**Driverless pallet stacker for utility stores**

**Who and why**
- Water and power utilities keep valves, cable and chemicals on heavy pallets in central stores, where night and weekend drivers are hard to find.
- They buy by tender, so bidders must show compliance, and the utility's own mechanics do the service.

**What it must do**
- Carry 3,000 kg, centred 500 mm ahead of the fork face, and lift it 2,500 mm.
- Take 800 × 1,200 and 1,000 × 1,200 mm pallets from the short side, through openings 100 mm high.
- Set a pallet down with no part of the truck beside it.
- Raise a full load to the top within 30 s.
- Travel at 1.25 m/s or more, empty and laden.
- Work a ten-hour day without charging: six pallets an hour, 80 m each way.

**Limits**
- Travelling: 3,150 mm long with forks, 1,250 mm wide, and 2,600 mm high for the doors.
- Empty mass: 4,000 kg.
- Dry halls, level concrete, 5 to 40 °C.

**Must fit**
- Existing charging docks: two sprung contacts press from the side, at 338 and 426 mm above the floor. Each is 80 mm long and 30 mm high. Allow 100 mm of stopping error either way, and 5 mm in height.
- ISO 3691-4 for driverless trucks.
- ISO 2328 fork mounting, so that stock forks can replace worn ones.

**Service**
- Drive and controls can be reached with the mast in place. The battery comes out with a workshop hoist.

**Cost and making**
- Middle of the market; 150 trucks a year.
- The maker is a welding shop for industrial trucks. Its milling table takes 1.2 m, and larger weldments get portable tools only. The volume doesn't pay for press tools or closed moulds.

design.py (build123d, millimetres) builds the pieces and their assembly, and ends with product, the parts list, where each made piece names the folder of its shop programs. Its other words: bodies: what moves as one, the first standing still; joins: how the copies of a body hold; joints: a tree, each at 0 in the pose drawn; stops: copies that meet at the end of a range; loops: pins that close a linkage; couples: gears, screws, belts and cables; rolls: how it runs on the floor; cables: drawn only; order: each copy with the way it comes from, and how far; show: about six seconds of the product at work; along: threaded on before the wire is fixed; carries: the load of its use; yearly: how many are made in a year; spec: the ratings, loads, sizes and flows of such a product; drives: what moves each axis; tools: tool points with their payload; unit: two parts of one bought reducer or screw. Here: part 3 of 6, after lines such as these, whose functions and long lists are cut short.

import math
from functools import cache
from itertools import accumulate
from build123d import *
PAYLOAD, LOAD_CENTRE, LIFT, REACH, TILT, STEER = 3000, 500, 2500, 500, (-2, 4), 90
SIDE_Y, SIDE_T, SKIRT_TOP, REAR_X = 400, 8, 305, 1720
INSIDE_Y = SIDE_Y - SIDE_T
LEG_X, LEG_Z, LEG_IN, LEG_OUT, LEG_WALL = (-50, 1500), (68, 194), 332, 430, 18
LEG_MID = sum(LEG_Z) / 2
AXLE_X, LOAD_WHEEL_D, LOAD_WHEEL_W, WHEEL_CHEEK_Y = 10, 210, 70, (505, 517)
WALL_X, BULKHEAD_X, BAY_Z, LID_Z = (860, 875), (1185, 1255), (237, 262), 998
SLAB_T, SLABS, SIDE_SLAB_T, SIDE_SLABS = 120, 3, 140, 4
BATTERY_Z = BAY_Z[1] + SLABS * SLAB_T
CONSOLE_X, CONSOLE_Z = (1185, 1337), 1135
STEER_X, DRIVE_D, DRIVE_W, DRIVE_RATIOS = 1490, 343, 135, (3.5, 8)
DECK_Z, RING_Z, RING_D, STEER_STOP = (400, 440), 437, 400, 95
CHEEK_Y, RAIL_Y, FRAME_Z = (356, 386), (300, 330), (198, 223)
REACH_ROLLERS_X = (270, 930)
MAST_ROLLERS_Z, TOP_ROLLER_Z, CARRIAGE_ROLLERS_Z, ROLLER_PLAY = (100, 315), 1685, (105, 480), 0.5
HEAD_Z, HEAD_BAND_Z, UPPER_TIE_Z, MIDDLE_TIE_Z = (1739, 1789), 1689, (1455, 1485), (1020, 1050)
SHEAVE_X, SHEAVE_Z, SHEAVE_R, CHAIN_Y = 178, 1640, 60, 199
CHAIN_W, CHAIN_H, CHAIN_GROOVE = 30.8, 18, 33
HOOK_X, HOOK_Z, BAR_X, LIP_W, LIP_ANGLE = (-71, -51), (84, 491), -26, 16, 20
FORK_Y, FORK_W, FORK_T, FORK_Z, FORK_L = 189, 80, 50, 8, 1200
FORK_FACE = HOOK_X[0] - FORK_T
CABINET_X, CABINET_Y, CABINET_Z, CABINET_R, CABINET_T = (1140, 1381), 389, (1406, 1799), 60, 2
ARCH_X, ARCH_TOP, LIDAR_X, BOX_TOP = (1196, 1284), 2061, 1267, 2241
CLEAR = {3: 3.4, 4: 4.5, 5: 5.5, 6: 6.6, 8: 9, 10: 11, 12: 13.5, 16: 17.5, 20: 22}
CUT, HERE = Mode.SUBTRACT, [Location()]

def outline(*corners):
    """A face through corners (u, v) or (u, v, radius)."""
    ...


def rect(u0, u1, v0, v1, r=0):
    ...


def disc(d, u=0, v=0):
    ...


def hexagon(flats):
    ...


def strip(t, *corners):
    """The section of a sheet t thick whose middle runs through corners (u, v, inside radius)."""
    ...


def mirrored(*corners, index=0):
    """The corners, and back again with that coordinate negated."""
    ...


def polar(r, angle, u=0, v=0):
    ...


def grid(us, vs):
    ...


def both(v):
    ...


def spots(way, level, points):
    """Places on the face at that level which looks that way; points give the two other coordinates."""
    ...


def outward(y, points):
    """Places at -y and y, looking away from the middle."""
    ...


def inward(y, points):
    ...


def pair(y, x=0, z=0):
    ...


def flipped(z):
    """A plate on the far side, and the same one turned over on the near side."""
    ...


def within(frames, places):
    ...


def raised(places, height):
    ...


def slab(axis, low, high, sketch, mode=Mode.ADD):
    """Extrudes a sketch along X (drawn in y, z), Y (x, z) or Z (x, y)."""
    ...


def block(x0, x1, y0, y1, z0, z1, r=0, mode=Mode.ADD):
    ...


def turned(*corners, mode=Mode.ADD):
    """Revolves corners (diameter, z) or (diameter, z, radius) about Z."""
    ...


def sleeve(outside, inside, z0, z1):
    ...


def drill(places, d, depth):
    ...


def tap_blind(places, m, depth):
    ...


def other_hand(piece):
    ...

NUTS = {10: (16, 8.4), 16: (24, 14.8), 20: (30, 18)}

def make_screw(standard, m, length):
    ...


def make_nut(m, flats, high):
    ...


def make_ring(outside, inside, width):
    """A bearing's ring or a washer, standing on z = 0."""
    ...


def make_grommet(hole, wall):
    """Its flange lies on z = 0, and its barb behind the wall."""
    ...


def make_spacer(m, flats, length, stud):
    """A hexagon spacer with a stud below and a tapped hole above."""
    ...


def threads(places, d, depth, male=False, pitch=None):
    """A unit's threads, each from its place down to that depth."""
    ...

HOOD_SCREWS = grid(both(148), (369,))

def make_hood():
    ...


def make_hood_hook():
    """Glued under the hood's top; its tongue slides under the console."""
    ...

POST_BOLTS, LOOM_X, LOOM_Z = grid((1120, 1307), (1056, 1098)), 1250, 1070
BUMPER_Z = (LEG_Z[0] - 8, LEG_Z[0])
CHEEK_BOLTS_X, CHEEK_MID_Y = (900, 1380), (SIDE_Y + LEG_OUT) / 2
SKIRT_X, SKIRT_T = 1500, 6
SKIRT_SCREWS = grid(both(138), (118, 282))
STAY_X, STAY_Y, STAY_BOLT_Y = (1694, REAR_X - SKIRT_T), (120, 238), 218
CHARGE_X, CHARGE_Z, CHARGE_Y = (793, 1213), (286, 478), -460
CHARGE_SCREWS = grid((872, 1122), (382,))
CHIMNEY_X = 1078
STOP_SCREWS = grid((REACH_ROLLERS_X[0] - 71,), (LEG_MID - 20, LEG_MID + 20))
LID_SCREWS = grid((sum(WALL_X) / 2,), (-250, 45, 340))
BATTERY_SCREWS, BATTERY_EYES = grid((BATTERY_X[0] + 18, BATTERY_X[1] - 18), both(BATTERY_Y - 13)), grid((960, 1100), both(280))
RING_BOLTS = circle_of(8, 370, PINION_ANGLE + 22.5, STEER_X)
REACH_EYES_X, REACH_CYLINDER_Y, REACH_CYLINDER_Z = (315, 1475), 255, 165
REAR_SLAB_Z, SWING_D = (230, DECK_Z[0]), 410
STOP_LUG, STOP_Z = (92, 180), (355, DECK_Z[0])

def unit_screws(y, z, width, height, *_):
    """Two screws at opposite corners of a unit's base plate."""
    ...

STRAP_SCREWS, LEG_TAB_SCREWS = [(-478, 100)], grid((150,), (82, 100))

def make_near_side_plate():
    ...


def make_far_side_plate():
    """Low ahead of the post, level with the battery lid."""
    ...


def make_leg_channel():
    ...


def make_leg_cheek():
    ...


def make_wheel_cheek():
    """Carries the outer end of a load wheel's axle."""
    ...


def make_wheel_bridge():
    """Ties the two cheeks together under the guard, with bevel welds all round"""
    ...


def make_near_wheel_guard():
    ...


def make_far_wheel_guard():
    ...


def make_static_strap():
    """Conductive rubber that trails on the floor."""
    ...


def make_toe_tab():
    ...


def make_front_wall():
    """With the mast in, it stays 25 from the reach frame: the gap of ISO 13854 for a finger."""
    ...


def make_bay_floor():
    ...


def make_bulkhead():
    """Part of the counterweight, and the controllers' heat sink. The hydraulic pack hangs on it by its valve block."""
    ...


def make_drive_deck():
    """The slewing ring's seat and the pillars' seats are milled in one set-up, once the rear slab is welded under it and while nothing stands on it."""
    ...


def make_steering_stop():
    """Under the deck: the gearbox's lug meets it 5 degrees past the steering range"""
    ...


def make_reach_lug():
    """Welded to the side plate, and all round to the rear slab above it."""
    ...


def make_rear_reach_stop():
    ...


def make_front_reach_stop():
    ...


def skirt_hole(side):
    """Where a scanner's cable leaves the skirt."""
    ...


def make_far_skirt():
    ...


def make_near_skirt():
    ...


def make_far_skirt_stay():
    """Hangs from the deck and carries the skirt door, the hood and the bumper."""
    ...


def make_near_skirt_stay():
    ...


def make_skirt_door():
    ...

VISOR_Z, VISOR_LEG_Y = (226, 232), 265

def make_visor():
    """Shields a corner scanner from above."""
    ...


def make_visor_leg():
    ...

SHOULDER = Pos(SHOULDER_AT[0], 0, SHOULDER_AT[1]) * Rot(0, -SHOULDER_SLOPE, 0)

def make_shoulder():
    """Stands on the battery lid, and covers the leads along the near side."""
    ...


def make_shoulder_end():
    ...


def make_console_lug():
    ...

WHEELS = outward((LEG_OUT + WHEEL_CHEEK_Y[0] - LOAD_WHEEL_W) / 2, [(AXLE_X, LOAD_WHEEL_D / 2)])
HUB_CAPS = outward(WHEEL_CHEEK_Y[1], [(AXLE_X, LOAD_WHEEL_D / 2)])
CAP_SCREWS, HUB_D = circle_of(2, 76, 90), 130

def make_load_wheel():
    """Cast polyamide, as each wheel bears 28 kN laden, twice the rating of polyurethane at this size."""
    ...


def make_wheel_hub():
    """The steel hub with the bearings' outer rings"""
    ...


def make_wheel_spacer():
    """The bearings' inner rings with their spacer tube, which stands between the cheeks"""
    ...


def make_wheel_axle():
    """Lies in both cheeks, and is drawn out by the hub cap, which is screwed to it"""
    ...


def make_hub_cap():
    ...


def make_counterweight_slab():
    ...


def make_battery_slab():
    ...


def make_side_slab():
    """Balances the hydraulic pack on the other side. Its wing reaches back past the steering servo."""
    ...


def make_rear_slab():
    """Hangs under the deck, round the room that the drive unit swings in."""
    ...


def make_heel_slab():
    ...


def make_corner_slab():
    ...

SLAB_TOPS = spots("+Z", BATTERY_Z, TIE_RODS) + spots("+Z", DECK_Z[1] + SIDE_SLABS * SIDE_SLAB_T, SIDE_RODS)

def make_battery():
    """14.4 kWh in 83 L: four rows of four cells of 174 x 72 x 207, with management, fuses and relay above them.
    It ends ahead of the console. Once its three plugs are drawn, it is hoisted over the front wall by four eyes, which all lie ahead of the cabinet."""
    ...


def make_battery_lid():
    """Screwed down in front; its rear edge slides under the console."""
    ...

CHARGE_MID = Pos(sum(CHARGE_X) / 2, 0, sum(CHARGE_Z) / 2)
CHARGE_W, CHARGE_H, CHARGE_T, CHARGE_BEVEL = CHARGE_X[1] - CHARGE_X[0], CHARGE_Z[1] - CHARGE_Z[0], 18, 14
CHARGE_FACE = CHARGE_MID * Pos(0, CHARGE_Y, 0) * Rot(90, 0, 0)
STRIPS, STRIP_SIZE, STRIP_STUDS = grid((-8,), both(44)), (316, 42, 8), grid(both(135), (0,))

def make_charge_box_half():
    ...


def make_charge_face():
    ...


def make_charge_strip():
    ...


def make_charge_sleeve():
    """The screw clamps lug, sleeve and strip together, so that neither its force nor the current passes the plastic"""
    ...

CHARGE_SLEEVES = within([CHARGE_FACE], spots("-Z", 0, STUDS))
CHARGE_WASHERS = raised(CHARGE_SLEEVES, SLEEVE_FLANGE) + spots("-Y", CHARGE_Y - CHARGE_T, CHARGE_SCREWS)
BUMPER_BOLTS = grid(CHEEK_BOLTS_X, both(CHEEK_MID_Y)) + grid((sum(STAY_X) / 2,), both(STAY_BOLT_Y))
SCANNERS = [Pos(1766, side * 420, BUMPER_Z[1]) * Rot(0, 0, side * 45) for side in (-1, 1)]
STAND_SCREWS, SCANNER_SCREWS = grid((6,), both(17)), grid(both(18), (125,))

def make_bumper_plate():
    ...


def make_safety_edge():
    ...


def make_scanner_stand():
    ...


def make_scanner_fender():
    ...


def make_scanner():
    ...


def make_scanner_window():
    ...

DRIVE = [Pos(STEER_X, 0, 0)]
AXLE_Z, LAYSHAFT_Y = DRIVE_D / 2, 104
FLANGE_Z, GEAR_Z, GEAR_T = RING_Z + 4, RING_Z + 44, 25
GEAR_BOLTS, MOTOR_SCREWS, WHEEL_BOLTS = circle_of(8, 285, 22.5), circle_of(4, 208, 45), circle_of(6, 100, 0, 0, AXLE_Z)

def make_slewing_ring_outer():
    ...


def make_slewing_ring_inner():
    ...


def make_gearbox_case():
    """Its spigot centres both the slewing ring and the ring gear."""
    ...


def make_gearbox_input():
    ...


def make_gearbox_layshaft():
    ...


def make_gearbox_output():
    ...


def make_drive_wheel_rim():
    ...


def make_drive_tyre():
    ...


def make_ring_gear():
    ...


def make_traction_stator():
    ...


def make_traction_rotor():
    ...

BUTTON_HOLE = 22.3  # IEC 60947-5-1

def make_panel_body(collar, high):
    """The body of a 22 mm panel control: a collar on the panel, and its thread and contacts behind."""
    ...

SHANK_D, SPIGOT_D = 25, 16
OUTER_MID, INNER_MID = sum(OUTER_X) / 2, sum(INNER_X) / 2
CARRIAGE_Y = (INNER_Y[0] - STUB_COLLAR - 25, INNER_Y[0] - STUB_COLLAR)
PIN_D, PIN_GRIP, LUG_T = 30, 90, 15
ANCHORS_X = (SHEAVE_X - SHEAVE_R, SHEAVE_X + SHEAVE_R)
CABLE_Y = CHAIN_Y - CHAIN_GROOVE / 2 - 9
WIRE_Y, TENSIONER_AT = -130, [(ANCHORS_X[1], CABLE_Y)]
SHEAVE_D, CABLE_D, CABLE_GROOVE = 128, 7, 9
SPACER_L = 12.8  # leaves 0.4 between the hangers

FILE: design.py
@cache
def make_sheave_spacer():
    with BuildPart() as part:
        sleeve(40, PIN_D + 0.2, 0, SPACER_L)
    return part.part


CHAIN_LUG_Z = (192, 222)
FIXED_ANCHORS, CARRIAGE_ANCHORS = grid(ANCHORS_X[1:], both(CHAIN_Y)), grid(ANCHORS_X[:1], both(CHAIN_Y))
ANCHOR_NUTS = spots("-Z", UPPER_TIE_Z[0], FIXED_ANCHORS) + spots("-Z", CHAIN_LUG_Z[0], CARRIAGE_ANCHORS)
FIXED_ANCHOR_Z, CARRIAGE_ANCHOR_Z = 1600, 290


@cache
def make_anchor(length):
    """A leaf chain's anchor bolt, with its pin at the origin."""
    with BuildPart() as part:
        slab("Y", -CHAIN_W / 2, CHAIN_W / 2, outline((-9, 10, 8), (9, 10, 8), (9, -30), (-9, -30)))
        slab("Z", -length, -30, disc(16))
    return part.part


# ---- Carriage, backrest and forks

CARRIAGE_END_Y, CARRIAGE_ARM_Z, LIP = 390, 328, 13
BACKREST_X, BACKREST_Y, BACKREST_TOP, RAIL_Z, BAR_PITCH = (-110, -65), 465, 948, 654, 144
BACKREST_BOLTS = grid(((HOOK_X[1] + BAR_X) / 2,), (350, 455))
LOCK_X, NOTCH_W, NOTCH_DEEP, NOTCH_PITCH = HOOK_X[0] + LIP_W / 2, 12.5, 14, 50
FLANK_H = (HOOK_X[1] - HOOK_X[0] - LIP_W) / math.tan(math.radians(LIP_ANGLE))
FORK_STOPS = grid(both(FORK_Y + NOTCH_PITCH + FORK_W / 2 + 10), (365,))
PLUG_WELDS = grid([side for y in (60, 155, 255, 345) for side in both(y)], (440,)) + grid(both(155), (135,))
WAIST_X = INNER_MID + 18  # the carriage sides' rear edges, where the chain lugs are welded on
BACKREST_HOLES = grid((-82,), (350, 545))
CAMERA_AT, CAMERA_SCREWS = spots("-X", HOOK_X[0], [(-24, 125)]), grid(both(52), (0,))
PALLET_SENSOR, PALLET_SENSOR_AT = (0, 0, 40, 64, 26, 1), spots("-X", HOOK_X[0], [(62, 125)])
JUNCTION = (35, 380, 100, 110, 36, 5)
WIRE_ARM_AT, WIRE_ARM_T, WIRE_EYE_X = unit_screws(*JUNCTION)[1], 4, 186
WIRE_ARM_SCREWS = [(WIRE_ARM_AT[0] - 30, WIRE_ARM_AT[1]), WIRE_ARM_AT]
TIP_L = 45
FORK_END, FORK_MID_Z = FORK_FACE - FORK_L + TIP_L, FORK_Z + FORK_T / 2
COVER_T, COVER_L = 8, 567.5
COVERS_X, COVER_HOLES = (FORK_END, FORK_END + COVER_L + 1), grid((13, COVER_L - 13), both(13))
TIP_SCREWS, COVER_SCREWS = grid(both(24), (FORK_MID_Z + 13,)), [(x + u, FORK_MID_Z + v) for x in COVERS_X for u, v in COVER_HOLES]
COVER_SECTION = mirrored((0, 22), (-1, 23), (-COVER_T, 23), (-COVER_T, 5), (-2.5, 5), index=1)


def carriage_outline(inset):
    low, high = HOOK_Z[0] + inset, HOOK_Z[1] - inset
    return outline(*mirrored((CARRIAGE_END_Y, high), (CARRIAGE_END_Y, CARRIAGE_ARM_Z), (262, CARRIAGE_ARM_Z, 15), (262, low))) - rect(-125, 125, 175, 400, 30)


@cache
def make_hook_plate():
    """Its edges are the lips that the fork hooks grip. A stop screw outside the last notch keeps both hooks of a fork on them."""
    with BuildPart() as part:
        slab("X", *HOOK_X, carriage_outline(0))
        for z, inward_by in zip(HOOK_Z, (FLANK_H, -FLANK_H)):
            slab("Y", -CARRIAGE_END_Y, CARRIAGE_END_Y, outline((HOOK_X[0] + LIP_W, z), (HOOK_X[1], z), (HOOK_X[1], z + inward_by)), CUT)
        for y in (FORK_Y - NOTCH_PITCH, FORK_Y, FORK_Y + NOTCH_PITCH):
            for side in both(y):
                block(*HOOK_X, side - NOTCH_W / 2, side + NOTCH_W / 2, HOOK_Z[1] - NOTCH_DEEP, HOOK_Z[1], mode=CUT)
        drill(within(CAMERA_AT, spots("+Z", 0, CAMERA_SCREWS)) + within(PALLET_SENSOR_AT, spots("+Z", 0, unit_screws(*PALLET_SENSOR))), 5, 20)
        drill(spots("-X", HOOK_X[0], FORK_STOPS), 12, 20)
    return part.part


@cache
def make_carriage_plate():
    """The hook plate is welded to it through the ten holes and round the window, so that no bead lies where the hooks slide."""
    with BuildPart() as part:
        slab("X", HOOK_X[1], BAR_X, carriage_outline(LIP))
        drill(spots("+X", BAR_X, PLUG_WELDS), 36, BAR_X - HOOK_X[1])
        tap_blind(outward(CARRIAGE_END_Y, BACKREST_BOLTS), 10, 22)
    return part.part


@cache
def make_carriage_side():
    t, (low, high), land = CARRIAGE_Y[1] - CARRIAGE_Y[0], CARRIAGE_ROLLERS_Z, 34
    rear = [(INNER_MID + land, low - land, 25), (INNER_MID + land, low + 20), (WAIST_X, low + 30), (WAIST_X, high - 30), (INNER_MID + land, high - 20), (INNER_MID + land, high + land, 25)]
    with BuildPart() as part:
        slab("Y", -t / 2, t / 2, outline((BAR_X, HOOK_Z[0] + LIP + 6), (INNER_MID - 40, low - land, 40), *rear, (INNER_MID - 40, high + land, 40), (BAR_X, HOOK_Z[1] - LIP - 6)))
        drill(spots("+Y", t / 2, grid((INNER_MID,), CARRIAGE_ROLLERS_Z)), SHANK_D, t)
        drill(spots("+Y", t / 2, unit_screws(*JUNCTION) + WIRE_ARM_SCREWS[:1]), 5, t)
    return part.part


@cache
def make_chain_lug():
    """Welded on with fillets of 12 above, below and inside, which end short of the anchor's nuts"""
    root, t = WAIST_X - ANCHORS_X[0], CHAIN_LUG_Z[1] - CHAIN_LUG_Z[0]
    with BuildPart() as part:
        slab("Z", -t / 2, t / 2, outline((root, CHAIN_Y + 20), (22, CHAIN_Y + 20, 12), (22, CABLE_Y - 14, 12), (root, CABLE_Y - 14)))
        drill(spots("+Z", t / 2, [(0, CHAIN_Y)]), CLEAR[16], t)
        drill(spots("+Z", t / 2, [(0, CABLE_Y)]), 12, t)
    return part.part


@cache
def make_cable_gland():
    """Takes the tensioner's pull, so that none reaches the junction box"""
    with BuildPart() as part:
        turned((CABLE_D + 0.1, -8), (12, -8), (12, 0), (14, 0), (14, 22, 3), (CABLE_D + 0.1, 22))
        slab("Z", 0, 4, hexagon(15) - disc(12))
    return part.part


@cache
def make_wire_arm():
    """Holds the height encoder's wire behind the near chain, so that the height is read at the forks"""
    (x, z), t = WIRE_ARM_AT, WIRE_ARM_T
    y = t / 2 - CARRIAGE_Y[0]
    with BuildPart() as part:
        slab("Z", z - 15, z + 15, strip(t, (x - 42, y), (x + 22, y, t), (x + 22, WIRE_Y, t), (WIRE_EYE_X + 7, WIRE_Y)))
        drill(spots("+Y", y + t / 2, WIRE_ARM_SCREWS), CLEAR[5], t)
        drill(spots("+Y", WIRE_Y + t / 2, [(WIRE_EYE_X, z - 8)]), 4.5, t)
    return part.part


@cache
def make_pallet_camera():
    with BuildPart() as part:
        block(-60, 60, -28, 28, 0, 4, r=4)
        block(-44, 44, -28, 28, 4, 42, r=6)
        drill(spots("+Z", 42, grid(both(22), (0,))), 22, 2)
        drill(spots("+Z", 4, CAMERA_SCREWS), CLEAR[5], 4)
    return part.part


FORK_TOP, FORK = 539, "forged fork arm 80x50x1155, 1,500 kg at 500 mm, ISO 2328 2A hooks, proof-loaded, tapped for a sensor tip"


def fork_holes(side):
    """For the tip and the cable covers of the near fork (-1) or the far one (1): places, thread and depth."""
    tip = spots("-X", FORK_END, [(side * (y - COVER_T / 2), z) for y, z in TIP_SCREWS])
    return [(tip, 6, 14), (spots("-Y" if side > 0 else "+Y", -side * FORK_W / 2, COVER_SCREWS), 4, 10)]


def fork_threads(side):
    return threads([Pos(LOCK_X, 0, FORK_TOP)], 12, FORK_TOP - HOOK_Z[1]) + [thread for hole in fork_holes(side) for thread in threads(*hole)]


@cache
def make_far_fork():
    """Forged, with an upset heel and welded hooks, which its maker machines to the standard. It hangs on the upper lip."""
    back, lip, rear, under = HOOK_X[0], HOOK_X[0] + LIP_W + 0.5, BAR_X - 2, HOOK_Z[0] - 0.5
    flank = lip + (LIP - 1) * math.tan(math.radians(LIP_ANGLE))
    blade = [(back, FORK_Z, 28), (FORK_END, FORK_Z), (FORK_END, FORK_Z + FORK_T), (FORK_FACE, FORK_Z + FORK_T, 18), (FORK_FACE, FORK_TOP, 20)]
    upper = [(rear, FORK_TOP, 12), (rear, HOOK_Z[1] - LIP + 1), (flank, HOOK_Z[1] - LIP + 1), (lip, HOOK_Z[1]), (back, HOOK_Z[1])]
    lower = [(back, under), (lip, under), (flank, under + LIP - 1), (rear, under + LIP - 1), (rear, 52, 10), (back, 44, 4)]
    with BuildPart() as part:
        slab("Y", -FORK_W / 2, FORK_W / 2, outline(*blade, *upper, *lower))
        drill([Pos(LOCK_X, 0, FORK_TOP)], 12, FORK_TOP - HOOK_Z[1])
        for places, m, depth in fork_holes(1):
            tap_blind(places, m, depth)
    return part.part


@cache
def make_near_fork():
    return other_hand(make_far_fork())


COVERS = [Pos(x, side * (FORK_Y - FORK_W / 2 - COVER_T), FORK_MID_Z) * Rot(90 + 90 * side, 0, 0) for side in (-1, 1) for x in COVERS_X]


@cache
def make_fork_cable_cover():
    with BuildPart() as part:
        slab("X", 0, COVER_L, outline(*COVER_SECTION))
        drill(spots("+Y", 0, COVER_HOLES), CLEAR[4], COVER_T)
    return part.part


TIPS, TIP_SLOT, TIP_BORE, TIP_POCKET = pair(FORK_Y - COVER_T / 2, FORK_END), (8, 14), 12.1, (13, 25)

@cache
def make_fork_tip():
    """A steel nose, with its sensor 5 behind the face."""
    half = (FORK_W + COVER_T) / 2
    with BuildPart() as part:
        slab("Z", FORK_Z, FORK_Z + FORK_T, outline(*mirrored((0, half), (-30, half, 12), (-TIP_L, half - 16, 12), index=1)))
        drill(spots("-X", -TIP_L, [(0, FORK_MID_Z)]), TIP_BORE, TIP_L)
        drill(spots("-X", -TIP_L, TIP_SCREWS), CLEAR[6], TIP_L)
        drill(spots("-X", -TIP_L, TIP_SCREWS), *TIP_POCKET)
        slab("X", -TIP_SLOT[1], 0, rect(2 - half, half - 2, FORK_MID_Z - TIP_SLOT[0] / 2, FORK_MID_Z + TIP_SLOT[0] / 2, 3), CUT)
    return part.part


@cache
def make_tip_sensor():
    with BuildPart() as part:
        turned((0, 0), (10, 0), (12, -1), (12, -21), (0, -21))
    return part.part


@cache
def make_backrest_foot():
    with BuildPart() as part:
        slab("Y", -6, 6, outline((BACKREST_X[0], CARRIAGE_ARM_Z - 6, 4), (BAR_X + 2, CARRIAGE_ARM_Z - 6, 4), (BAR_X + 2, 556, 4), (BAR_X - 22, 556, 4), (BACKREST_X[1], RAIL_Z), (BACKREST_X[0], RAIL_Z)))
        drill(spots("+Y", 6, BACKREST_BOLTS + BACKREST_HOLES), CLEAR[10], 12)
    return part.part


@cache
def make_backrest_hoop():
    with BuildPart() as part:
        slab("X", *BACKREST_X, strip(6, *mirrored((CARRIAGE_END_Y + 12, 418), (BACKREST_Y, 418, 48), (BACKREST_Y, BACKREST_TOP, 55))))
    return part.part


@cache
def make_backrest_rail():
    with BuildPart() as part:
        block(*BACKREST_X, 3 - BACKREST_Y, BACKREST_Y - 3, RAIL_Z, RAIL_Z + 6)
    return part.part


@cache
def make_backrest_bar():
    with BuildPart() as part:
        block(-3, 3, -20, 20, 0, BACKREST_TOP - RAIL_Z - 9)
    return part.part


# ---- Posts and cabinet

FACE_X, POST_T, POST_Y, POST_KNEE, POST_LEAN = CABINET_X[1], 8, 438, 1185, 11
LOOM_HOLE = rect(LOOM_X - 30, LOOM_X + 30, 358, 378, 8)
CAP_BOLTS = grid((1186, 1334), both(362))
DOOR_Y, DOOR_Z = 263, (1422, 1737)
SCREEN_Z, SCREEN_SCREWS = 1579, grid(both(119), both(80))
HINGES_Z, HINGE_SCREWS, HINGE_H, DOOR_OPEN = (1503, 1651), grid(both(11), both(12)), 4.5, 120
LATCH_AT, LATCH_SCREWS, CAM_Z = (225, 1575), grid((0,), both(36)), -5.3
STOP_AT, KEY_AT, BUTTONS_AT = (-322, 1518), (-315, 1631), grid((333,), (1495, 1576, 1657))
END_T, END_SCREWS = 30, grid((1153, 1322), (1423, 1742))
END_Y, END_WALL_T = CABINET_Y + END_T, 6
SPEAKER_AT, SPEAKER_SCREWS, SOCKET_AT = (1228, 1651), grid(both(52), both(52)), (1238, 1498)
BACK_SCREWS = grid(both(CABINET_Y + 12), (1460, 1600, 1725))
TOWER_SCREWS, TOWER_X = grid((1190, 1290), both(254)), sum(ARCH_X) / 2
ANTENNAS_AT, ARCH_HOLES = grid((1235,), both(334)), grid((TOWER_X,), both(210))
# Units on the back panel, as those on the bulkhead
CABINET_UNITS = {"computer": (-200, 1660, 220, 190, 70, 4), "safety": (20, 1680, 150, 140, 90, 7), "switch": (160, 1680, 75, 140, 70, 3), "radio": (275, 1680, 90, 140, 45, 2)}
CABINET_SCREWS = [p for unit in CABINET_UNITS.values() for p in unit_screws(*unit)]
BOARD_AT, BOARD_SIZE, BOARD_SCREWS = (110, 1510), (120, 70), grid(both(55), both(30)) + [(0, 0)]
BOARD_PLUGS = grid((-40, -20, 0, 20, 40), both(28))
BOARD = spots("+X", CABINET_X[0] + 10, [BOARD_AT])


def post_y(z):
    """The inner face of a post, which leans in above its knee."""
    return POST_Y - max(z - POST_KNEE, 0) * math.tan(math.radians(POST_LEAN))


@cache
def make_far_post():
    top, mid = CABINET_Z[0] - 1.2, lambda z: (post_y(z) + POST_T / 2, z + POST_T / 2 * math.tan(math.radians(POST_LEAN / 2)))
    leaning = Pos(0, POST_Y, POST_KNEE) * Rot(POST_LEAN, 0, 0) * Plane.XZ.location
    with BuildPart() as part:
        slab("X", 1100, 1350, strip(POST_T, mid(1036), (*mid(POST_KNEE), 20), mid(top)))
        extrude(leaning * outline((1090, -6), (1218, -6), (1218, 140, 60), (1165, 191, 20), (1165, 240), (1090, 240)), 20, both=True, mode=CUT)
        slab("Y", SIDE_Y, POST_Y + POST_T, outline((1090, 1117), (1218, 1128, 48), (1218, POST_KNEE), (1090, POST_KNEE)), CUT)
        drill(spots("+Y", POST_Y + POST_T, POST_BOLTS), CLEAR[10], POST_T)
    return part.part


@cache
def make_near_post():
    return other_hand(make_far_post())


@cache
def make_post_block():
    """The loom comes down through its notch."""
    t = POST_Y - SIDE_Y
    with BuildPart() as part:
        slab("Y", -t / 2, t / 2, rect(1102, 1325, 1030, 1116, 8) - rect(LOOM_X - 26, LOOM_X + 26, LOOM_Z - 24, 1140, 20))
        drill(spots("+Y", t / 2, POST_BOLTS), CLEAR[10], t)
    return part.part


def cap_plate(outer, hole):
    """The plate on top of a post, or the one over it inside the cabinet."""
    with BuildPart() as part:
        slab("Z", -4, 4, outline((1170, 334, 8), (1350, 334, 8), (1350, outer), (1170, outer)))
        drill(spots("+Z", 4, CAP_BOLTS[1::2]), hole, 8)
        slab("Z", -4, 4, LOOM_HOLE, CUT)
    return part.part


@cache
def make_post_cap():
    return cap_plate(round(post_y(CABINET_Z[0] - 1.6), 1), CLEAR[8])


DUCT_L, DUCT_SECTION = 205, {"type": "box", "w": 70, "h": 40, "wall": 2}


@cache
def make_loom_duct():
    w, h, t = (DUCT_SECTION[k] for k in ("w", "h", "wall"))
    with BuildPart() as part:
        slab("Z", -DUCT_L, h, rect(-w / 2, w / 2, -h / 2, h / 2, 2 * t) - rect(t - w / 2, w / 2 - t, t - h / 2, h / 2 - t, t))
        slab("X", -w / 2, w / 2, outline((-h / 2, h), (h / 2, h), (h / 2, 0), (-h / 2, h * math.tan(math.radians(POST_LEAN)))), CUT)
    return part.part


def cabinet_section(inset, front=CABINET_X[0]):
    x, (low, high) = FACE_X - inset, CABINET_Z
    return outline((front, low + inset), (x, low + inset, max(4 - inset, 1)), (x, high - inset, CABINET_R - inset), (front, high - inset))


def hinge_screws(side):
    """On the cabinet's leaf (-1) or the door's (1)."""
    return [(-DOOR_Y + u, z + v) for z in HINGES_Z for u, v in HINGE_SCREWS if u * side > 0]


@cache
def make_cabinet_shell():
    t, (low, high) = CABINET_T, CABINET_Z
    with BuildPart() as part:
        slab("Y", -CABINET_Y, CABINET_Y, strip(t, (CABINET_X[0], low + t / 2), (FACE_X - t / 2, low + t / 2, t), (FACE_X - t / 2, high - t / 2, CABINET_R - t), (CABINET_X[0], high - t / 2)))
        slab("X", FACE_X - t, FACE_X, rect(-DOOR_Y, DOOR_Y, *DOOR_Z, 2), CUT)
        drill(spots("+X", FACE_X, [STOP_AT, KEY_AT, *BUTTONS_AT]), BUTTON_HOLE, t)
        drill(spots("+X", FACE_X, hinge_screws(-1)), CLEAR[4], t)
        drill(spots("-Z", low, CAP_BOLTS), CLEAR[8], t)
        slab("Z", low, low + t, LOOM_HOLE, CUT)
        drill(spots("+Z", high, TOWER_SCREWS), CLEAR[6], t)
        drill(spots("+Z", high, [*ANTENNAS_AT, *ARCH_HOLES, (TOWER_X, 0)]), 24, t)
    return part.part


@cache
def make_cabinet_foot():
    return cap_plate(CABINET_Y - END_WALL_T, 8)


@cache
def make_tower_pad():
    top = CABINET_Z[1] - CABINET_T
    with BuildPart() as part:
        block(1175, 1305, -365, 365, top - 6, top, r=8)
        drill(spots("+Z", top, TOWER_SCREWS), 6, 6)
        drill(spots("+Z", top, ANTENNAS_AT), CLEAR[16], 6)
        drill(spots("+Z", top, [*ARCH_HOLES, (TOWER_X, 0)]), 24, 6)
    return part.part


SOCKET_SCREWS = [(SOCKET_AT[0] + u, SOCKET_AT[1] + u) for u in both(25)]


@cache
def make_end_wall():
    t = END_WALL_T
    with BuildPart() as part:
        slab("Y", -t / 2, t / 2, cabinet_section(CABINET_T) - disc(70, *SPEAKER_AT) - disc(24, *SOCKET_AT))
        drill(spots("+Y", t / 2, END_SCREWS), 5, t)
        drill(spots("+Y", t / 2, SOCKET_SCREWS), 4, t)
    return part.part


@cache
def make_door_jamb():
    x = FACE_X - CABINET_T
    with BuildPart() as part:
        slab("X", x - 3, x, outline((-DOOR_Y + 25, DOOR_Z[0] - 9), (DOOR_Y + 14, DOOR_Z[0] - 9), (DOOR_Y + 14, DOOR_Z[1] + 2), (DOOR_Y - 10, DOOR_Z[1] + 2), (DOOR_Y - 10, DOOR_Z[0] + 10, 5), (-DOOR_Y + 25, DOOR_Z[0] + 10)))
    return part.part


END_WINDOW = (1166, 1308, 1440, 1725)


def end_section(inset):
    (x0, x1), (low, high) = CABINET_X, CABINET_Z
    return outline((x0, low), (x1 - inset, low), (x1 - inset, high - inset, CABINET_R - inset), (x0, high - inset))


@cache
def make_far_end_frame():
    x0 = CABINET_X[0]
    with BuildPart() as part:
        slab("Y", 0, 2, end_section(0))
        loft([Plane.XZ.offset(-2) * end_section(0), Plane.XZ.offset(-END_T) * end_section(END_T - 2)])
        slab("Y", 0, END_T, rect(*END_WINDOW, 15), CUT)
        drill(spots("+Y", END_T, END_SCREWS), CLEAR[5], END_T)
        tap_blind(spots("-X", x0, [(y - CABINET_Y, z) for y, z in BACK_SCREWS if y > 0]), 5, 12)
    return part.part


@cache
def make_near_end_frame():
    return other_hand(make_far_end_frame())


@cache
def make_far_end_panel():
    with BuildPart() as part:
        slab("Y", -1, 1, outline((1144, 1414, 2), (1331, 1414, 2), (1331, 1752, 10), (1144, 1752, 2)))
        drill(spots("+Y", 1, END_SCREWS), CLEAR[5], 2)
    return part.part


@cache
def make_near_end_panel():
    x, z = SOCKET_AT
    with BuildPart() as part:
        add(make_far_end_panel())
        slab("Y", -1, 1, rect(x - 35, x + 35, z - 35, z + 35, 1) + disc(90, *SPEAKER_AT), CUT)
        drill(spots("+Y", 1, [(SPEAKER_AT[0] + u, SPEAKER_AT[1] + v) for u, v in SPEAKER_SCREWS]), CLEAR[4], 2)
    return part.part


SPEAKER = spots("-Y", -END_Y - 2, [SPEAKER_AT])


@cache
def make_speaker():
    with BuildPart() as part:
        block(-61, 61, -60, 60, 0, 8, r=3)
        turned((0, 0), (86, 0), (86, -8), (50, -24), (50, -40), (0, -40))
        drill(spots("+Z", 8, SPEAKER_SCREWS), CLEAR[4], 8)
    return part.part


@cache
def make_pendant_socket():
    with BuildPart() as part:
        block(-38, 38, -38, 38, 0, END_T - 0.2, r=2)
        block(-35, 35, -35, 35, 3, END_T, mode=CUT)
        turned((0, -14), (20, -14), (20, 1), (30, 1), (30, 20), (42, 22), (42, 38, 3), (0, 38))
        drill(spots("+Z", 3, [(u, u) for u in both(25)]), CLEAR[4], 3)
    return part.part


@cache
def make_door():
    y, z = LATCH_AT
    with BuildPart() as part:
        slab("X", FACE_X - CABINET_T, FACE_X, rect(2 - DOOR_Y, DOOR_Y - 2, DOOR_Z[0] + 2, DOOR_Z[1] - 2, 2) - rect(-113, 113, SCREEN_Z - 74, SCREEN_Z + 74, 1))
        drill(spots("+X", FACE_X, [LATCH_AT]), 17, CABINET_T)
        drill(spots("+X", FACE_X, hinge_screws(1)), CLEAR[4], CABINET_T)
        drill(spots("+X", FACE_X, [(u, SCREEN_Z + v) for u, v in SCREEN_SCREWS] + [(y + u, z + v) for u, v in LATCH_SCREWS]), CLEAR[4], CABINET_T)
    return part.part


SCREEN, LATCH, HINGES = spots("+X", FACE_X, [(0, SCREEN_Z)]), spots("+X", FACE_X, [LATCH_AT]), spots("+X", FACE_X, grid((-DOOR_Y,), HINGES_Z))


@cache
def make_touchscreen():
    with BuildPart() as part:
        block(-125, 125, -86, 86, 0, 8, r=2)
        block(-112, 112, -73, 73, -36, 0, r=2)
        block(-107, 107, -70, 70, 6, 8, mode=CUT)
        drill(spots("-Z", 0, SCREEN_SCREWS), 4, 6)
    return part.part


@cache
def make_touchscreen_glass():
    with BuildPart() as part:
        block(-107, 107, -70, 70, 6, 7.5)
    return part.part


DOOR_LATCH, DOOR_HINGE = "quarter-turn cabinet latch with detent and handle", "torque hinge 36x44, 1.5 N m, opens 120 degrees"


@cache
def make_latch_housing():
    with BuildPart() as part:
        block(-12, 12, -46, 46, 0, 8, r=11)
        slab("Z", -4.9, 0, disc(16))
        drill([Pos(0, 0, 8)], 10.06, 13)
        slab("Z", 2, 5, disc(18.6) & rect(-1.5, 10, -1.5, 10), CUT)
        drill(spots("-Z", 0, LATCH_SCREWS), 4, 6)
    return part.part


@cache
def make_latch_handle():
    with BuildPart() as part:
        block(-8, 8, -40, 36, 8.05, 13, r=7)
        slab("Z", CAM_Z, 8.05, disc(10))
        block(0, 9, -1.5, 1.5, 2.05, 4.95)
        block(-3.5, 3.5, -3.5, 3.5, CAM_Z - 2.8, CAM_Z)
        drill(spots("-Z", CAM_Z - 2.8, [(0, 0)]), 4, 9)
    return part.part


@cache
def make_latch_cam():
    """Sits on the handle's square, and reaches 14 behind the jamb with 0.3 of room for the paint. Its ramps draw in a door that is 2 ajar."""
    with BuildPart() as part:
        slab("Z", CAM_Z - 3, CAM_Z, rect(-10, 42, -9, 9, 8) - rect(-3.65, 3.65, -3.65, 3.65))
        for side in (-1, 1):
            slab("X", 12, 42, outline((side * 2, CAM_Z), (side * 9, CAM_Z), (side * 9, CAM_Z - 2)), CUT)
        slab("Y", -9, 9, outline((37, CAM_Z), (42, CAM_Z), (42, CAM_Z - 2)), CUT)
    return part.part


@cache
def make_fixed_hinge_leaf():
    open_face = [polar(run, DOOR_OPEN, *polar(HINGE_H, DOOR_OPEN - 90, 0, HINGE_H)) for run in (2.5, 9)]
    with BuildPart() as part:
        block(-18, -4.8, -22, 22, 0, 3)
        for ends in ((-22, -8.1), (8.1, 22)):
            slab("Y", *ends, disc(8.8, 0, HINGE_H) + rect(-6, 0, 0, 3))
        slab("Y", -22, 22, disc(4, 0, HINGE_H))
        for ends in ((-22, -17), (17, 22)):
            slab("Y", *ends, outline(*open_face, (-12, 2), (0, 2)))
        drill(spots("+Z", 3, HINGE_SCREWS[:2]), CLEAR[4], 3)
    return part.part


@cache
def make_moving_hinge_leaf():
    with BuildPart() as part:
        block(4.8, 18, -16.5, 16.5, 0, 3)
        slab("Y", -8, 8, disc(8.8, 0, HINGE_H) + rect(0, 6, 0, 3) - disc(4.06, 0, HINGE_H))
        drill(spots("+Z", 3, HINGE_SCREWS[2:]), CLEAR[4], 3)
    return part.part


@cache
def make_cabinet_key_switch():
    with BuildPart() as part:
        add(make_panel_body(29, 9))
        block(-1.5, 1.5, -6, 6, 3, 9, mode=CUT)
    return part.part


@cache
def make_back_panel():
    """Carries the electronics, and sheds their heat through its slots."""
    x, (low, high) = CABINET_X[0], CABINET_Z
    with BuildPart() as part:
        slab("X", x - 4, x, outline(*mirrored((END_Y, low), (END_Y, high - END_T + 2), (CABINET_Y + 2, high))))
        for y, z in grid((-300, -220, -140), (1450, 1470, 1490, 1510)):
            slab("X", x - 4, x, rect(y - 30, y + 30, z - 3, z + 3, 3), CUT)
        drill(spots("+X", x, BACK_SCREWS), CLEAR[5], 4)
        drill(spots("+X", x, CABINET_SCREWS), 4, 4)
        drill(within(BOARD, spots("+Z", -10, BOARD_SCREWS)), 3, 4)
    return part.part


def in_cabinet(name):
    return spots("+X", CABINET_X[0], [CABINET_UNITS[name][:2]])


@cache
def make_interface_board():
    """Fuses the 24 V rail, and switches beacon and lamps."""
    u, v = BOARD_SIZE
    with BuildPart() as part:
        block(-u / 2, u / 2, -v / 2, v / 2, 0, 1.6)
        drill(spots("+Z", 1.6, BOARD_SCREWS), 3.2, 1.6)
    return part.part


# ---- Tower

TOWER_Z = CABINET_Z[1] + 5
ARCH_OUTSIDE, ARCH_INSIDE = [(234, TOWER_Z), (183, ARCH_TOP, 80)], [(187, TOWER_Z), (134, 2017, 42)]
BOX_X, BOX_Y, BOX_Z = (1146, 1333), 72, ARCH_TOP + 5
BOX_SEAM_X = 1316  # a weld, ground flush, as the brake cannot fold so deep a U
BOX_PILLARS, GUARD_PILLARS = grid((1162, 1318), both(58)), grid((1166,), both(28))
LIDAR_SCREWS, GUARD_H = [(LIDAR_X + u, v) for u, v in grid(both(38), both(38))], 50
ARCH_LEAN = math.degrees(math.atan2(ARCH_OUTSIDE[0][0] - ARCH_OUTSIDE[1][0], ARCH_TOP - TOWER_Z))
GROMMETS = [Pos(1214, side * ARCH_OUTSIDE[0][0], TOWER_Z) * Rot(side * (ARCH_LEAN - 90), 0, 0) * Pos(0, -side * 154, 0) for side in (-1, 1)]
ARCH_LEG_HOLES = [place * Pos(58, side * v, 0) for side, place in zip((-1, 1), GROMMETS) for v in (-22, 2)]
GROMMETS += spots("+X", BOX_X[1], [(0, 2112)])
LAMP_FOOT, LAMP_SCREWS = (-48, -72), grid((0,), both(11))
SIDE_LAMP_X, SIDE_LAMP_Y, SIDE_LAMP_Z = 1258, 390, 2050
SIDE_LAMPS = [Pos(SIDE_LAMP_X, side * SIDE_LAMP_Y, SIDE_LAMP_Z) * Rot(0, 0, side * 90) for side in (-1, 1)]
REAR_LAMP, REAR_TILT = Pos(1502, 0, 2039), 15
LAMPS = [*SIDE_LAMPS, REAR_LAMP * Rot(0, REAR_TILT, 0)]
LAMP_FEET = within(LAMPS, [Pos(LAMP_FOOT[0], 0, LAMP_FOOT[1])])
ARM_T, ARM_TAB = 5, 50
DOWN_CAMERA = [LAMP_FEET[2] * Pos(30, 0, -ARM_T / 2) * Rot(0, ARM_TAB, 0) * Pos(30, 0, ARM_T / 2)]


@cache
def make_tower_base():
    with BuildPart() as part:
        block(1180, 1300, -268, 268, CABINET_Z[1], TOWER_Z, r=6)
        drill(spots("+Z", TOWER_Z, TOWER_SCREWS), CLEAR[6], 5)
        drill(spots("+Z", TOWER_Z, ARCH_HOLES), 24, 5)
        drill(spots("+Z", TOWER_Z, [(TOWER_X, 0)]), CLEAR[20], 5)
    return part.part


def arch_band(corners, inward_by):
    """A 3 mm band along an edge of the arch, that far toward its middle."""
    (y0, z0), (y1, z1, r) = corners
    lean = math.atan2(y0 - y1, z1 - z0)
    foot = y0 - inward_by / math.cos(lean) - 0.4 * math.tan(lean)
    return strip(3, *mirrored((foot, z0 + 0.4), (foot - (z1 - inward_by - z0 - 0.4) * math.tan(lean), z1 - inward_by, r - inward_by - 1.5)))


@cache
def make_arch_cheek():
    with BuildPart() as part:
        slab("X", 0, 3, outline(*mirrored(*ARCH_OUTSIDE), *mirrored(*ARCH_INSIDE)[::-1]))
    return part.part


@cache
def make_arch_outer_band():
    with BuildPart() as part:
        slab("X", ARCH_X[0] + 3, ARCH_X[1] - 3, arch_band(ARCH_OUTSIDE, 1.5))
        drill(spots("+Z", ARCH_TOP, [(TOWER_X, 0)]), 36, 3)
        drill(raised(GROMMETS[:2], 1), 14, 5)
        drill(raised(ARCH_LEG_HOLES, 1), 6, 5)
    return part.part


@cache
def make_arch_inner_band():
    with BuildPart() as part:
        slab("X", ARCH_X[0] + 3, ARCH_X[1] - 3, arch_band(ARCH_INSIDE, -1.5))
    return part.part


@cache
def make_lidar_box_floor():
    with BuildPart() as part:
        block(BOX_X[0] - 2, BOX_X[1], -BOX_Y - 4, BOX_Y + 4, ARCH_TOP, BOX_Z, r=4)
        drill(spots("+Z", BOX_Z, [(TOWER_X, 0)]), 36, 5)
        drill(spots("+Z", BOX_Z, BOX_PILLARS), 5, 5)
    return part.part


def lidar_box_wall():
    slot = rect(-4, 4, -23, 23, 4)
    with BuildPart() as part:
        slab("Z", BOX_Z, BOX_TOP, strip(2, *mirrored((BOX_X[0], BOX_Y - 1), (BOX_X[1] - 1, BOX_Y - 1, 8), index=1)))
        for k in range(5):
            slab("Y", -BOX_Y, BOX_Y, Pos(1173 + 32 * k, 2168) * Rot(0, 0, 14) * slot, CUT)
        for k in range(4):
            slab("X", BOX_X[1] - 2, BOX_X[1], Pos(29 * (k - 1.5), 2168) * slot, CUT)
        drill(GROMMETS[2:], 14, 2)
    return part.part


@cache
def make_lidar_box():
    with BuildPart() as part:
        add(lidar_box_wall())
        block(BOX_X[0], BOX_SEAM_X, 0, BOX_Y, BOX_Z, BOX_TOP, mode=CUT)
    return part.part


@cache
def make_lidar_box_side():
    with BuildPart() as part:
        add(lidar_box_wall())
        block(BOX_X[0], BOX_SEAM_X, 0, BOX_Y, BOX_Z, BOX_TOP, mode=Mode.INTERSECT)
    return part.part


@cache
def make_lidar_box_front():
    with BuildPart() as part:
        slab("X", BOX_X[0], BOX_X[0] + 2, rect(2 - BOX_Y, BOX_Y - 2, BOX_Z, BOX_TOP))
    return part.part


LIDAR_LID_Z = BOX_TOP - 5


@cache
def make_lidar_lid():
    with BuildPart() as part:
        block(BOX_X[0] + 3, BOX_X[1] - 3, 3 - BOX_Y, BOX_Y - 3, LIDAR_LID_Z, BOX_TOP, r=8)
        drill(spots("+Z", BOX_TOP, [(LIDAR_X, 0)]), 83, 5)
        drill(spots("+Z", BOX_TOP, BOX_PILLARS + LIDAR_SCREWS), CLEAR[5], 5)
        drill(spots("+Z", BOX_TOP, GUARD_PILLARS), 5, 5)
    return part.part


@cache
def make_lidar():
    with BuildPart() as part:
        block(LIDAR_X - 46, LIDAR_X + 46, -46, 46, LIDAR_LID_Z - 70, LIDAR_LID_Z, r=6)
        slab("Z", LIDAR_LID_Z, BOX_TOP + 3, disc(82, LIDAR_X))
        drill(spots("+Z", LIDAR_LID_Z, LIDAR_SCREWS), 5, 10)
    return part.part


@cache
def make_lidar_window():
    with BuildPart() as part:
        turned((0, 0), (78, 0), (80, 42, 2), (0, 42))
    return part.part


@cache
def make_lidar_guard():
    with BuildPart() as part:
        slab("Z", 0, 4, outline(*mirrored((1150, 44, 6), (1325, 58, 40), index=1)))
        drill(spots("+Z", 4, GUARD_PILLARS), CLEAR[5], 4)
    return part.part


@cache
def make_side_lamp_arm():
    (y0, z0), (y1, z1, _) = ARCH_OUTSIDE
    on_leg = lambda z: (y0 + ARM_T / 2 / math.cos(math.radians(ARCH_LEAN)) + (y1 - y0) * (z - z0) / (z1 - z0), z)
    top = SIDE_LAMP_Z + LAMP_FOOT[1]
    with BuildPart() as part:
        slab("X", -26, 26, strip(ARM_T, on_leg(1988), (*on_leg(1926), 6), (312, top - ARM_T / 2, 6), (364, top - ARM_T / 2)))
        drill(spots("+Z", top, [(x, SIDE_LAMP_Y + LAMP_FOOT[0]) for _, x in LAMP_SCREWS]), CLEAR[6], ARM_T)
    return part.part


@cache
def make_rear_lamp_arm():
    x = BOX_X[1] + ARM_T / 2
    knee, end = ((place * Pos(u, 0, -ARM_T / 2)).position for place, u in ((LAMP_FEET[2], 30), (DOWN_CAMERA[0], 18)))
    with BuildPart() as part:
        slab("Y", -58, 58, strip(ARM_T, (x, 2092), (x, knee.Z + (knee.X - x) * math.tan(math.radians(REAR_TILT)), 6), (knee.X, knee.Z, 6), (end.X, end.Z)))
        for side in (-1, 1):
            block(BOX_X[1], 1520, side * 58, side * 38, 1900, 2024, mode=CUT)
        drill(spots("+X", BOX_X[1] + ARM_T, [(0, 2044)]), 34, ARM_T)
        drill(spots("+X", BOX_X[1] + ARM_T, grid(both(42), (2038, 2058))), 6, ARM_T)
        drill(within(LAMP_FEET[2:], spots("+Z", 0, LAMP_SCREWS)), CLEAR[6], ARM_T)
        drill(within(DOWN_CAMERA, spots("+Z", 0, grid((0,), both(30)))), 4, ARM_T)
    return part.part


@cache
def make_spot_lamp():
    """It shines along +x."""
    oval = lambda x, f: Plane.YZ.offset(x) * Face(Wire([Edge.make_ellipse(77 * f, 48 * f)]))
    u, v = LAMP_FOOT
    with BuildPart() as part:
        loft([oval(0, 0.97), oval(-2, 1), oval(-70, 1), oval(-76, 0.97), oval(-78, 0.88), oval(-92, 0.8)], ruled=True)
        block(u - 12, u + 12, -11, 11, v + 8, -40, r=3)
        block(u - 15, u + 15, -19, 19, v, v + 13, r=3)
        slab("Y", -17, 17, disc(10, u, v + 19))
        drill(spots("-Z", v, [(u, y) for _, y in LAMP_SCREWS]), 6, 12)
    return part.part


@cache
def make_floor_camera():
    with BuildPart() as part:
        block(-14, 14, -38, 38, 0, 4, r=3)
        block(-14, 20, -24, 24, 4, 26, r=3)
        drill(spots("+X", 20, grid(both(11), (15,))), 12, 2)
        drill(spots("+Z", 4, grid((0,), both(30))), CLEAR[4], 4)
    return part.part


@cache
def make_beacon_base():
    with BuildPart() as part:
        turned((0, -25), (20, -25), (20, 0), (100, 0), (100, 12), (98, 12), (98, 20), (40, 20), (40, 80, 8), (0, 80))
    return part.part


@cache
def make_beacon_dome():
    with BuildPart() as part:
        turned((104, 0), (104, 134, 51), (0, 134), (0, 131), (98, 131, 48), (98, 0))
    return part.part


PAD_Z = CABINET_Z[1] - CABINET_T - 6


@cache
def make_antenna():
    with BuildPart() as part:
        turned((0, -18), (16, -18), (16, 0), (76, 0), (76, 3), (17, 3), (17, 36), (20, 36), (20, 42), (16, 42), (15, 166, 3), (0, 166))
    return part.part


if __name__ == "__main__":
    assembly = Compound(children=[
        Location() * make_hood(),  # Hood-1
        *[place * make_hood_hook() for place in pair(175)],  # Hood hook
        *[place * make_ring(24, 8.5, 3) for place in spots("+X", STAY_X[1], HOOD_SCREWS)],  # Hood buffer
        *[place * make_ring(24, 8.4, 2) for place in spots("+X", REAR_X - 0.1, HOOD_SCREWS)],  # Hood washer
        *[place * make_screw("ISO7380", 8, 25) for place in spots("+X", REAR_X + 1.9, HOOD_SCREWS)],  # Hood screw
        Pos(0, SIDE_T / 2 - SIDE_Y, 0) * make_near_side_plate(),  # Near side plate-1
        Pos(0, SIDE_Y - SIDE_T / 2, 0) * make_far_side_plate(),  # Far side plate-1
        *[place * make_nut(10, *NUTS[10]) for place in inward(INSIDE_Y, POST_BOLTS)],  # Post nut
        *[place * make_grommet(44, SIDE_T) for place in spots("-Y", -SIDE_Y, [(CHIMNEY_X, CHARGE_SCREWS[0][1])]) + spots("-Y", INSIDE_Y, [(LOOM_X, LOOM_Z)])],  # Side grommet
        *[place * make_leg_channel() for place in [Pos(0, -SIDE_Y, LEG_MID) * Rot(180, 0, 0), Pos(0, SIDE_Y, LEG_MID)]],  # Leg channel
        *[place * make_leg_cheek() for place in pair(CHEEK_MID_Y)],  # Leg cheek
        *[place * make_wheel_cheek() for place in pair(sum(WHEEL_CHEEK_Y) / 2)],  # Wheel cheek
        *[place * make_wheel_bridge() for place in pair((LEG_OUT + WHEEL_CHEEK_Y[0]) / 2)],  # Wheel bridge
        Location() * make_near_wheel_guard(),  # Near wheel guard-1
        Location() * make_far_wheel_guard(),  # Far wheel guard-1
        Location() * make_static_strap(),  # Static strap-1
        *[place * make_screw("ISO7380", 6, 12) for place in spots("+X", 134, STRAP_SCREWS)],  # Strap screw
        Location() * make_toe_tab(),  # Toe tab-1
        *[place * make_screw("ISO7380", 5, 12) for place in spots("-Y", -LEG_OUT - 3, LEG_TAB_SCREWS)],  # Toe tab screw
        Location() * make_front_wall(),  # Front wall-1
        Location() * make_bay_floor(),  # Bay floor-1
        Location() * make_bulkhead(),  # Bulkhead-1
        Location() * make_drive_deck(),  # Drive deck-1
        *[place * make_steering_stop() for place in within(raised(DRIVE, sum(STOP_Z) / 2), [Rot(0, 0, STEER_STOP), Rot(0, 0, -STEER_STOP) * Rot(0, 180, 0)])],  # Steering stop
        *[place * make_reach_lug() for place in [Pos(REACH_EYES_X[1], -REACH_CYLINDER_Y, FRAME_Z[0]) * Rot(0, 0, 180), Pos(REACH_EYES_X[1], REACH_CYLINDER_Y, FRAME_Z[0])]],  # Reach lug
        *[place * make_rear_reach_stop() for place in pair(SIDE_Y - LEG_WALL - 15, REACH_ROLLERS_X[1] + REACH + 45, LEG_MID)],  # Rear reach stop
        *[place * make_front_reach_stop() for place in pair(SIDE_Y - LEG_WALL - 10)],  # Front reach stop
        *[place * make_screw("ISO4762", 12, 35) for place in inward(SIDE_Y - LEG_WALL - 20, STOP_SCREWS)],  # Reach stop screw
        *[place * make_grommet(18, SKIRT_T) for place in [skirt_hole(side) for side in (-1, 1)]],  # Skirt grommet
        Location() * make_far_skirt(),  # Far skirt-1
        Location() * make_near_skirt(),  # Near skirt-1
        Location() * make_far_skirt_stay(),  # Far skirt stay-1
        Location() * make_near_skirt_stay(),  # Near skirt stay-1
        Location() * make_skirt_door(),  # Skirt door-1
        *[place * make_screw("ISO7380", 8, 20) for place in spots("+X", REAR_X, SKIRT_SCREWS)],  # Skirt screw
        *[place * make_visor() for place in flipped(sum(VISOR_Z) / 2)],  # Visor
        *[place * make_visor_leg() for place in pair(VISOR_LEG_Y + 2)],  # Visor leg
        SHOULDER * make_shoulder(),  # Shoulder-1
        SHOULDER * make_shoulder_end(),  # Shoulder end-1
        *[place * make_console_lug() for place in flipped(CONSOLE_Z - 8)],  # Console lug
        *[place * make_load_wheel() for place in WHEELS],  # Load wheel
        *[place * make_wheel_hub() for place in WHEELS],  # Wheel hub
        *[place * make_wheel_spacer() for place in WHEELS],  # Wheel spacer
        *[place * make_wheel_axle() for place in HUB_CAPS],  # Wheel axle
        *[place * make_hub_cap() for place in HUB_CAPS],  # Hub cap
        *[place * make_screw("ISO4762", 8, 22) for place in raised(HUB_CAPS, 8)],  # Axle screw
        *[place * make_screw("ISO4017", 8, 20) for place in within(HUB_CAPS, spots("+Z", 8, CAP_SCREWS))],  # Hub cap screw
        *[place * make_counterweight_slab() for place in [Pos(0, 0, BAY_Z[1] + k * SLAB_T) for k in range(SLABS - 1)]],  # Counterweight slab
        Pos(0, 0, BATTERY_Z - SLAB_T) * make_battery_slab(),  # Battery slab-1
        *[place * make_side_slab() for place in [Pos(0, 0, DECK_Z[1] + k * SIDE_SLAB_T) for k in range(SIDE_SLABS)]],  # Side slab
        Location() * make_rear_slab(),  # Rear slab-1
        *[place * make_heel_slab() for place in flipped(REAR_SLAB_Z[0] - 75)],  # Heel slab
        Location() * make_corner_slab(),  # Corner slab-1
        *[place * make_screw("ROD", 20, 410) for place in raised(SLAB_TOPS[:2], 26)],  # Tie rod
        *[place * make_screw("ROD", 20, 610) for place in raised(SLAB_TOPS[2:], 26)],  # Side rod
        *[place * make_ring(37, 21, 3) for place in SLAB_TOPS],  # Tie rod washer
        *[place * make_nut(20, *NUTS[20]) for place in raised(SLAB_TOPS, 3)],  # Tie rod nut
        Pos(0, 0, BATTERY_Z) * make_battery(),  # Battery-1
        *[place * make_screw("ISO4762", 10, 25) for place in spots("+Z", BATTERY_Z + 8, BATTERY_SCREWS)],  # Battery screw
        Location() * make_battery_lid(),  # Battery lid-1
        *[place * make_screw("ISO7380", 6, 12) for place in spots("+Z", LID_Z + 2, LID_SCREWS)],  # Lid screw
        *[place * make_charge_box_half() for place in [CHARGE_MID, CHARGE_MID * Rot(0, 180, 0)]],  # Charge box half

        *[place * make_spacer(6, 10, -SIDE_Y - CHARGE_Y, 8) for place in spots("-Y", -SIDE_Y, CHARGE_SCREWS)],  # Charge spacer
        CHARGE_FACE * make_charge_face(),  # Charge face-1
        *[place * make_charge_strip() for place in within([CHARGE_FACE], spots("+Z", CHARGE_T - STRIP_SIZE[2], STRIPS))],  # Charge strip
        *[place * make_charge_sleeve() for place in CHARGE_SLEEVES],  # Charge sleeve
        *[place * make_ring(12, 6.4, 1.6) for place in CHARGE_WASHERS],  # Charge washer
        *[place * make_screw("ISO4762", 6, 22) for place in raised(CHARGE_WASHERS[:4], 1.6)],  # Strip screw
        *[place * make_screw("ISO7380", 6, 30) for place in raised(CHARGE_WASHERS[4:], 1.6)],  # Charge face screw
        Location() * make_bumper_plate(),  # Bumper plate-1
        *[place * make_screw("ISO4017", 10, 25) for place in spots("-Z", BUMPER_Z[0], BUMPER_BOLTS)],  # Bumper bolt
        Location() * make_safety_edge(),  # Safety edge-1
        *[place * make_scanner_stand() for place in SCANNERS],  # Scanner stand
        *[place * make_scanner_fender() for place in SCANNERS],  # Scanner fender
        *[place * make_scanner() for place in SCANNERS],  # Scanner
        *[place * make_scanner_window() for place in SCANNERS],  # Scanner window
        *[place * make_screw("ISO4762", 4, 8) for place in within(SCANNERS, spots("-X", -33, SCANNER_SCREWS))],  # Scanner screw
        *[place * make_screw("ISO4762", 6, 10) for place in within(SCANNERS, spots("+Z", 3, STAND_SCREWS))],  # Stand screw
        *[place * make_slewing_ring_outer() for place in DRIVE],  # Slewing ring outer
        *[place * make_slewing_ring_inner() for place in DRIVE],  # Slewing ring inner
        *[place * make_screw("ISO4762", 10, 60) for place in spots("+Z", RING_Z + 40, RING_BOLTS)],  # Slewing ring bolt
        *[place * make_gearbox_case() for place in DRIVE],  # Gearbox case
        *[place * make_gearbox_input() for place in DRIVE],  # Gearbox input
        Pos(STEER_X, LAYSHAFT_Y, 0) * make_gearbox_layshaft(),  # Gearbox layshaft-1
        *[place * make_gearbox_output() for place in DRIVE],  # Gearbox output
        *[place * make_drive_wheel_rim() for place in spots("+Y", 0, [(STEER_X, AXLE_Z)])],  # Drive wheel rim
        *[place * make_drive_tyre() for place in spots("+Y", 0, [(STEER_X, AXLE_Z)])],  # Drive tyre
        *[place * make_screw("ISO4017", 12, 35) for place in within(DRIVE, spots("-Y", -8, WHEEL_BOLTS))],  # Wheel bolt
        Pos(STEER_X, 0, GEAR_Z) * make_ring_gear(),  # Ring gear-1
        *[place * make_screw("ISO4762", 10, 80) for place in within(DRIVE, spots("+Z", GEAR_Z + GEAR_T, GEAR_BOLTS))],  # Ring gear bolt
        *[place * make_traction_stator() for place in DRIVE],  # Traction stator
        *[place * make_traction_rotor() for place in DRIVE],  # Traction rotor
        *[place * make_screw("ISO4762", 8, 30) for place in within(DRIVE, spots("+Z", FLANGE_Z + 14, MOTOR_SCREWS))],  # Motor screw
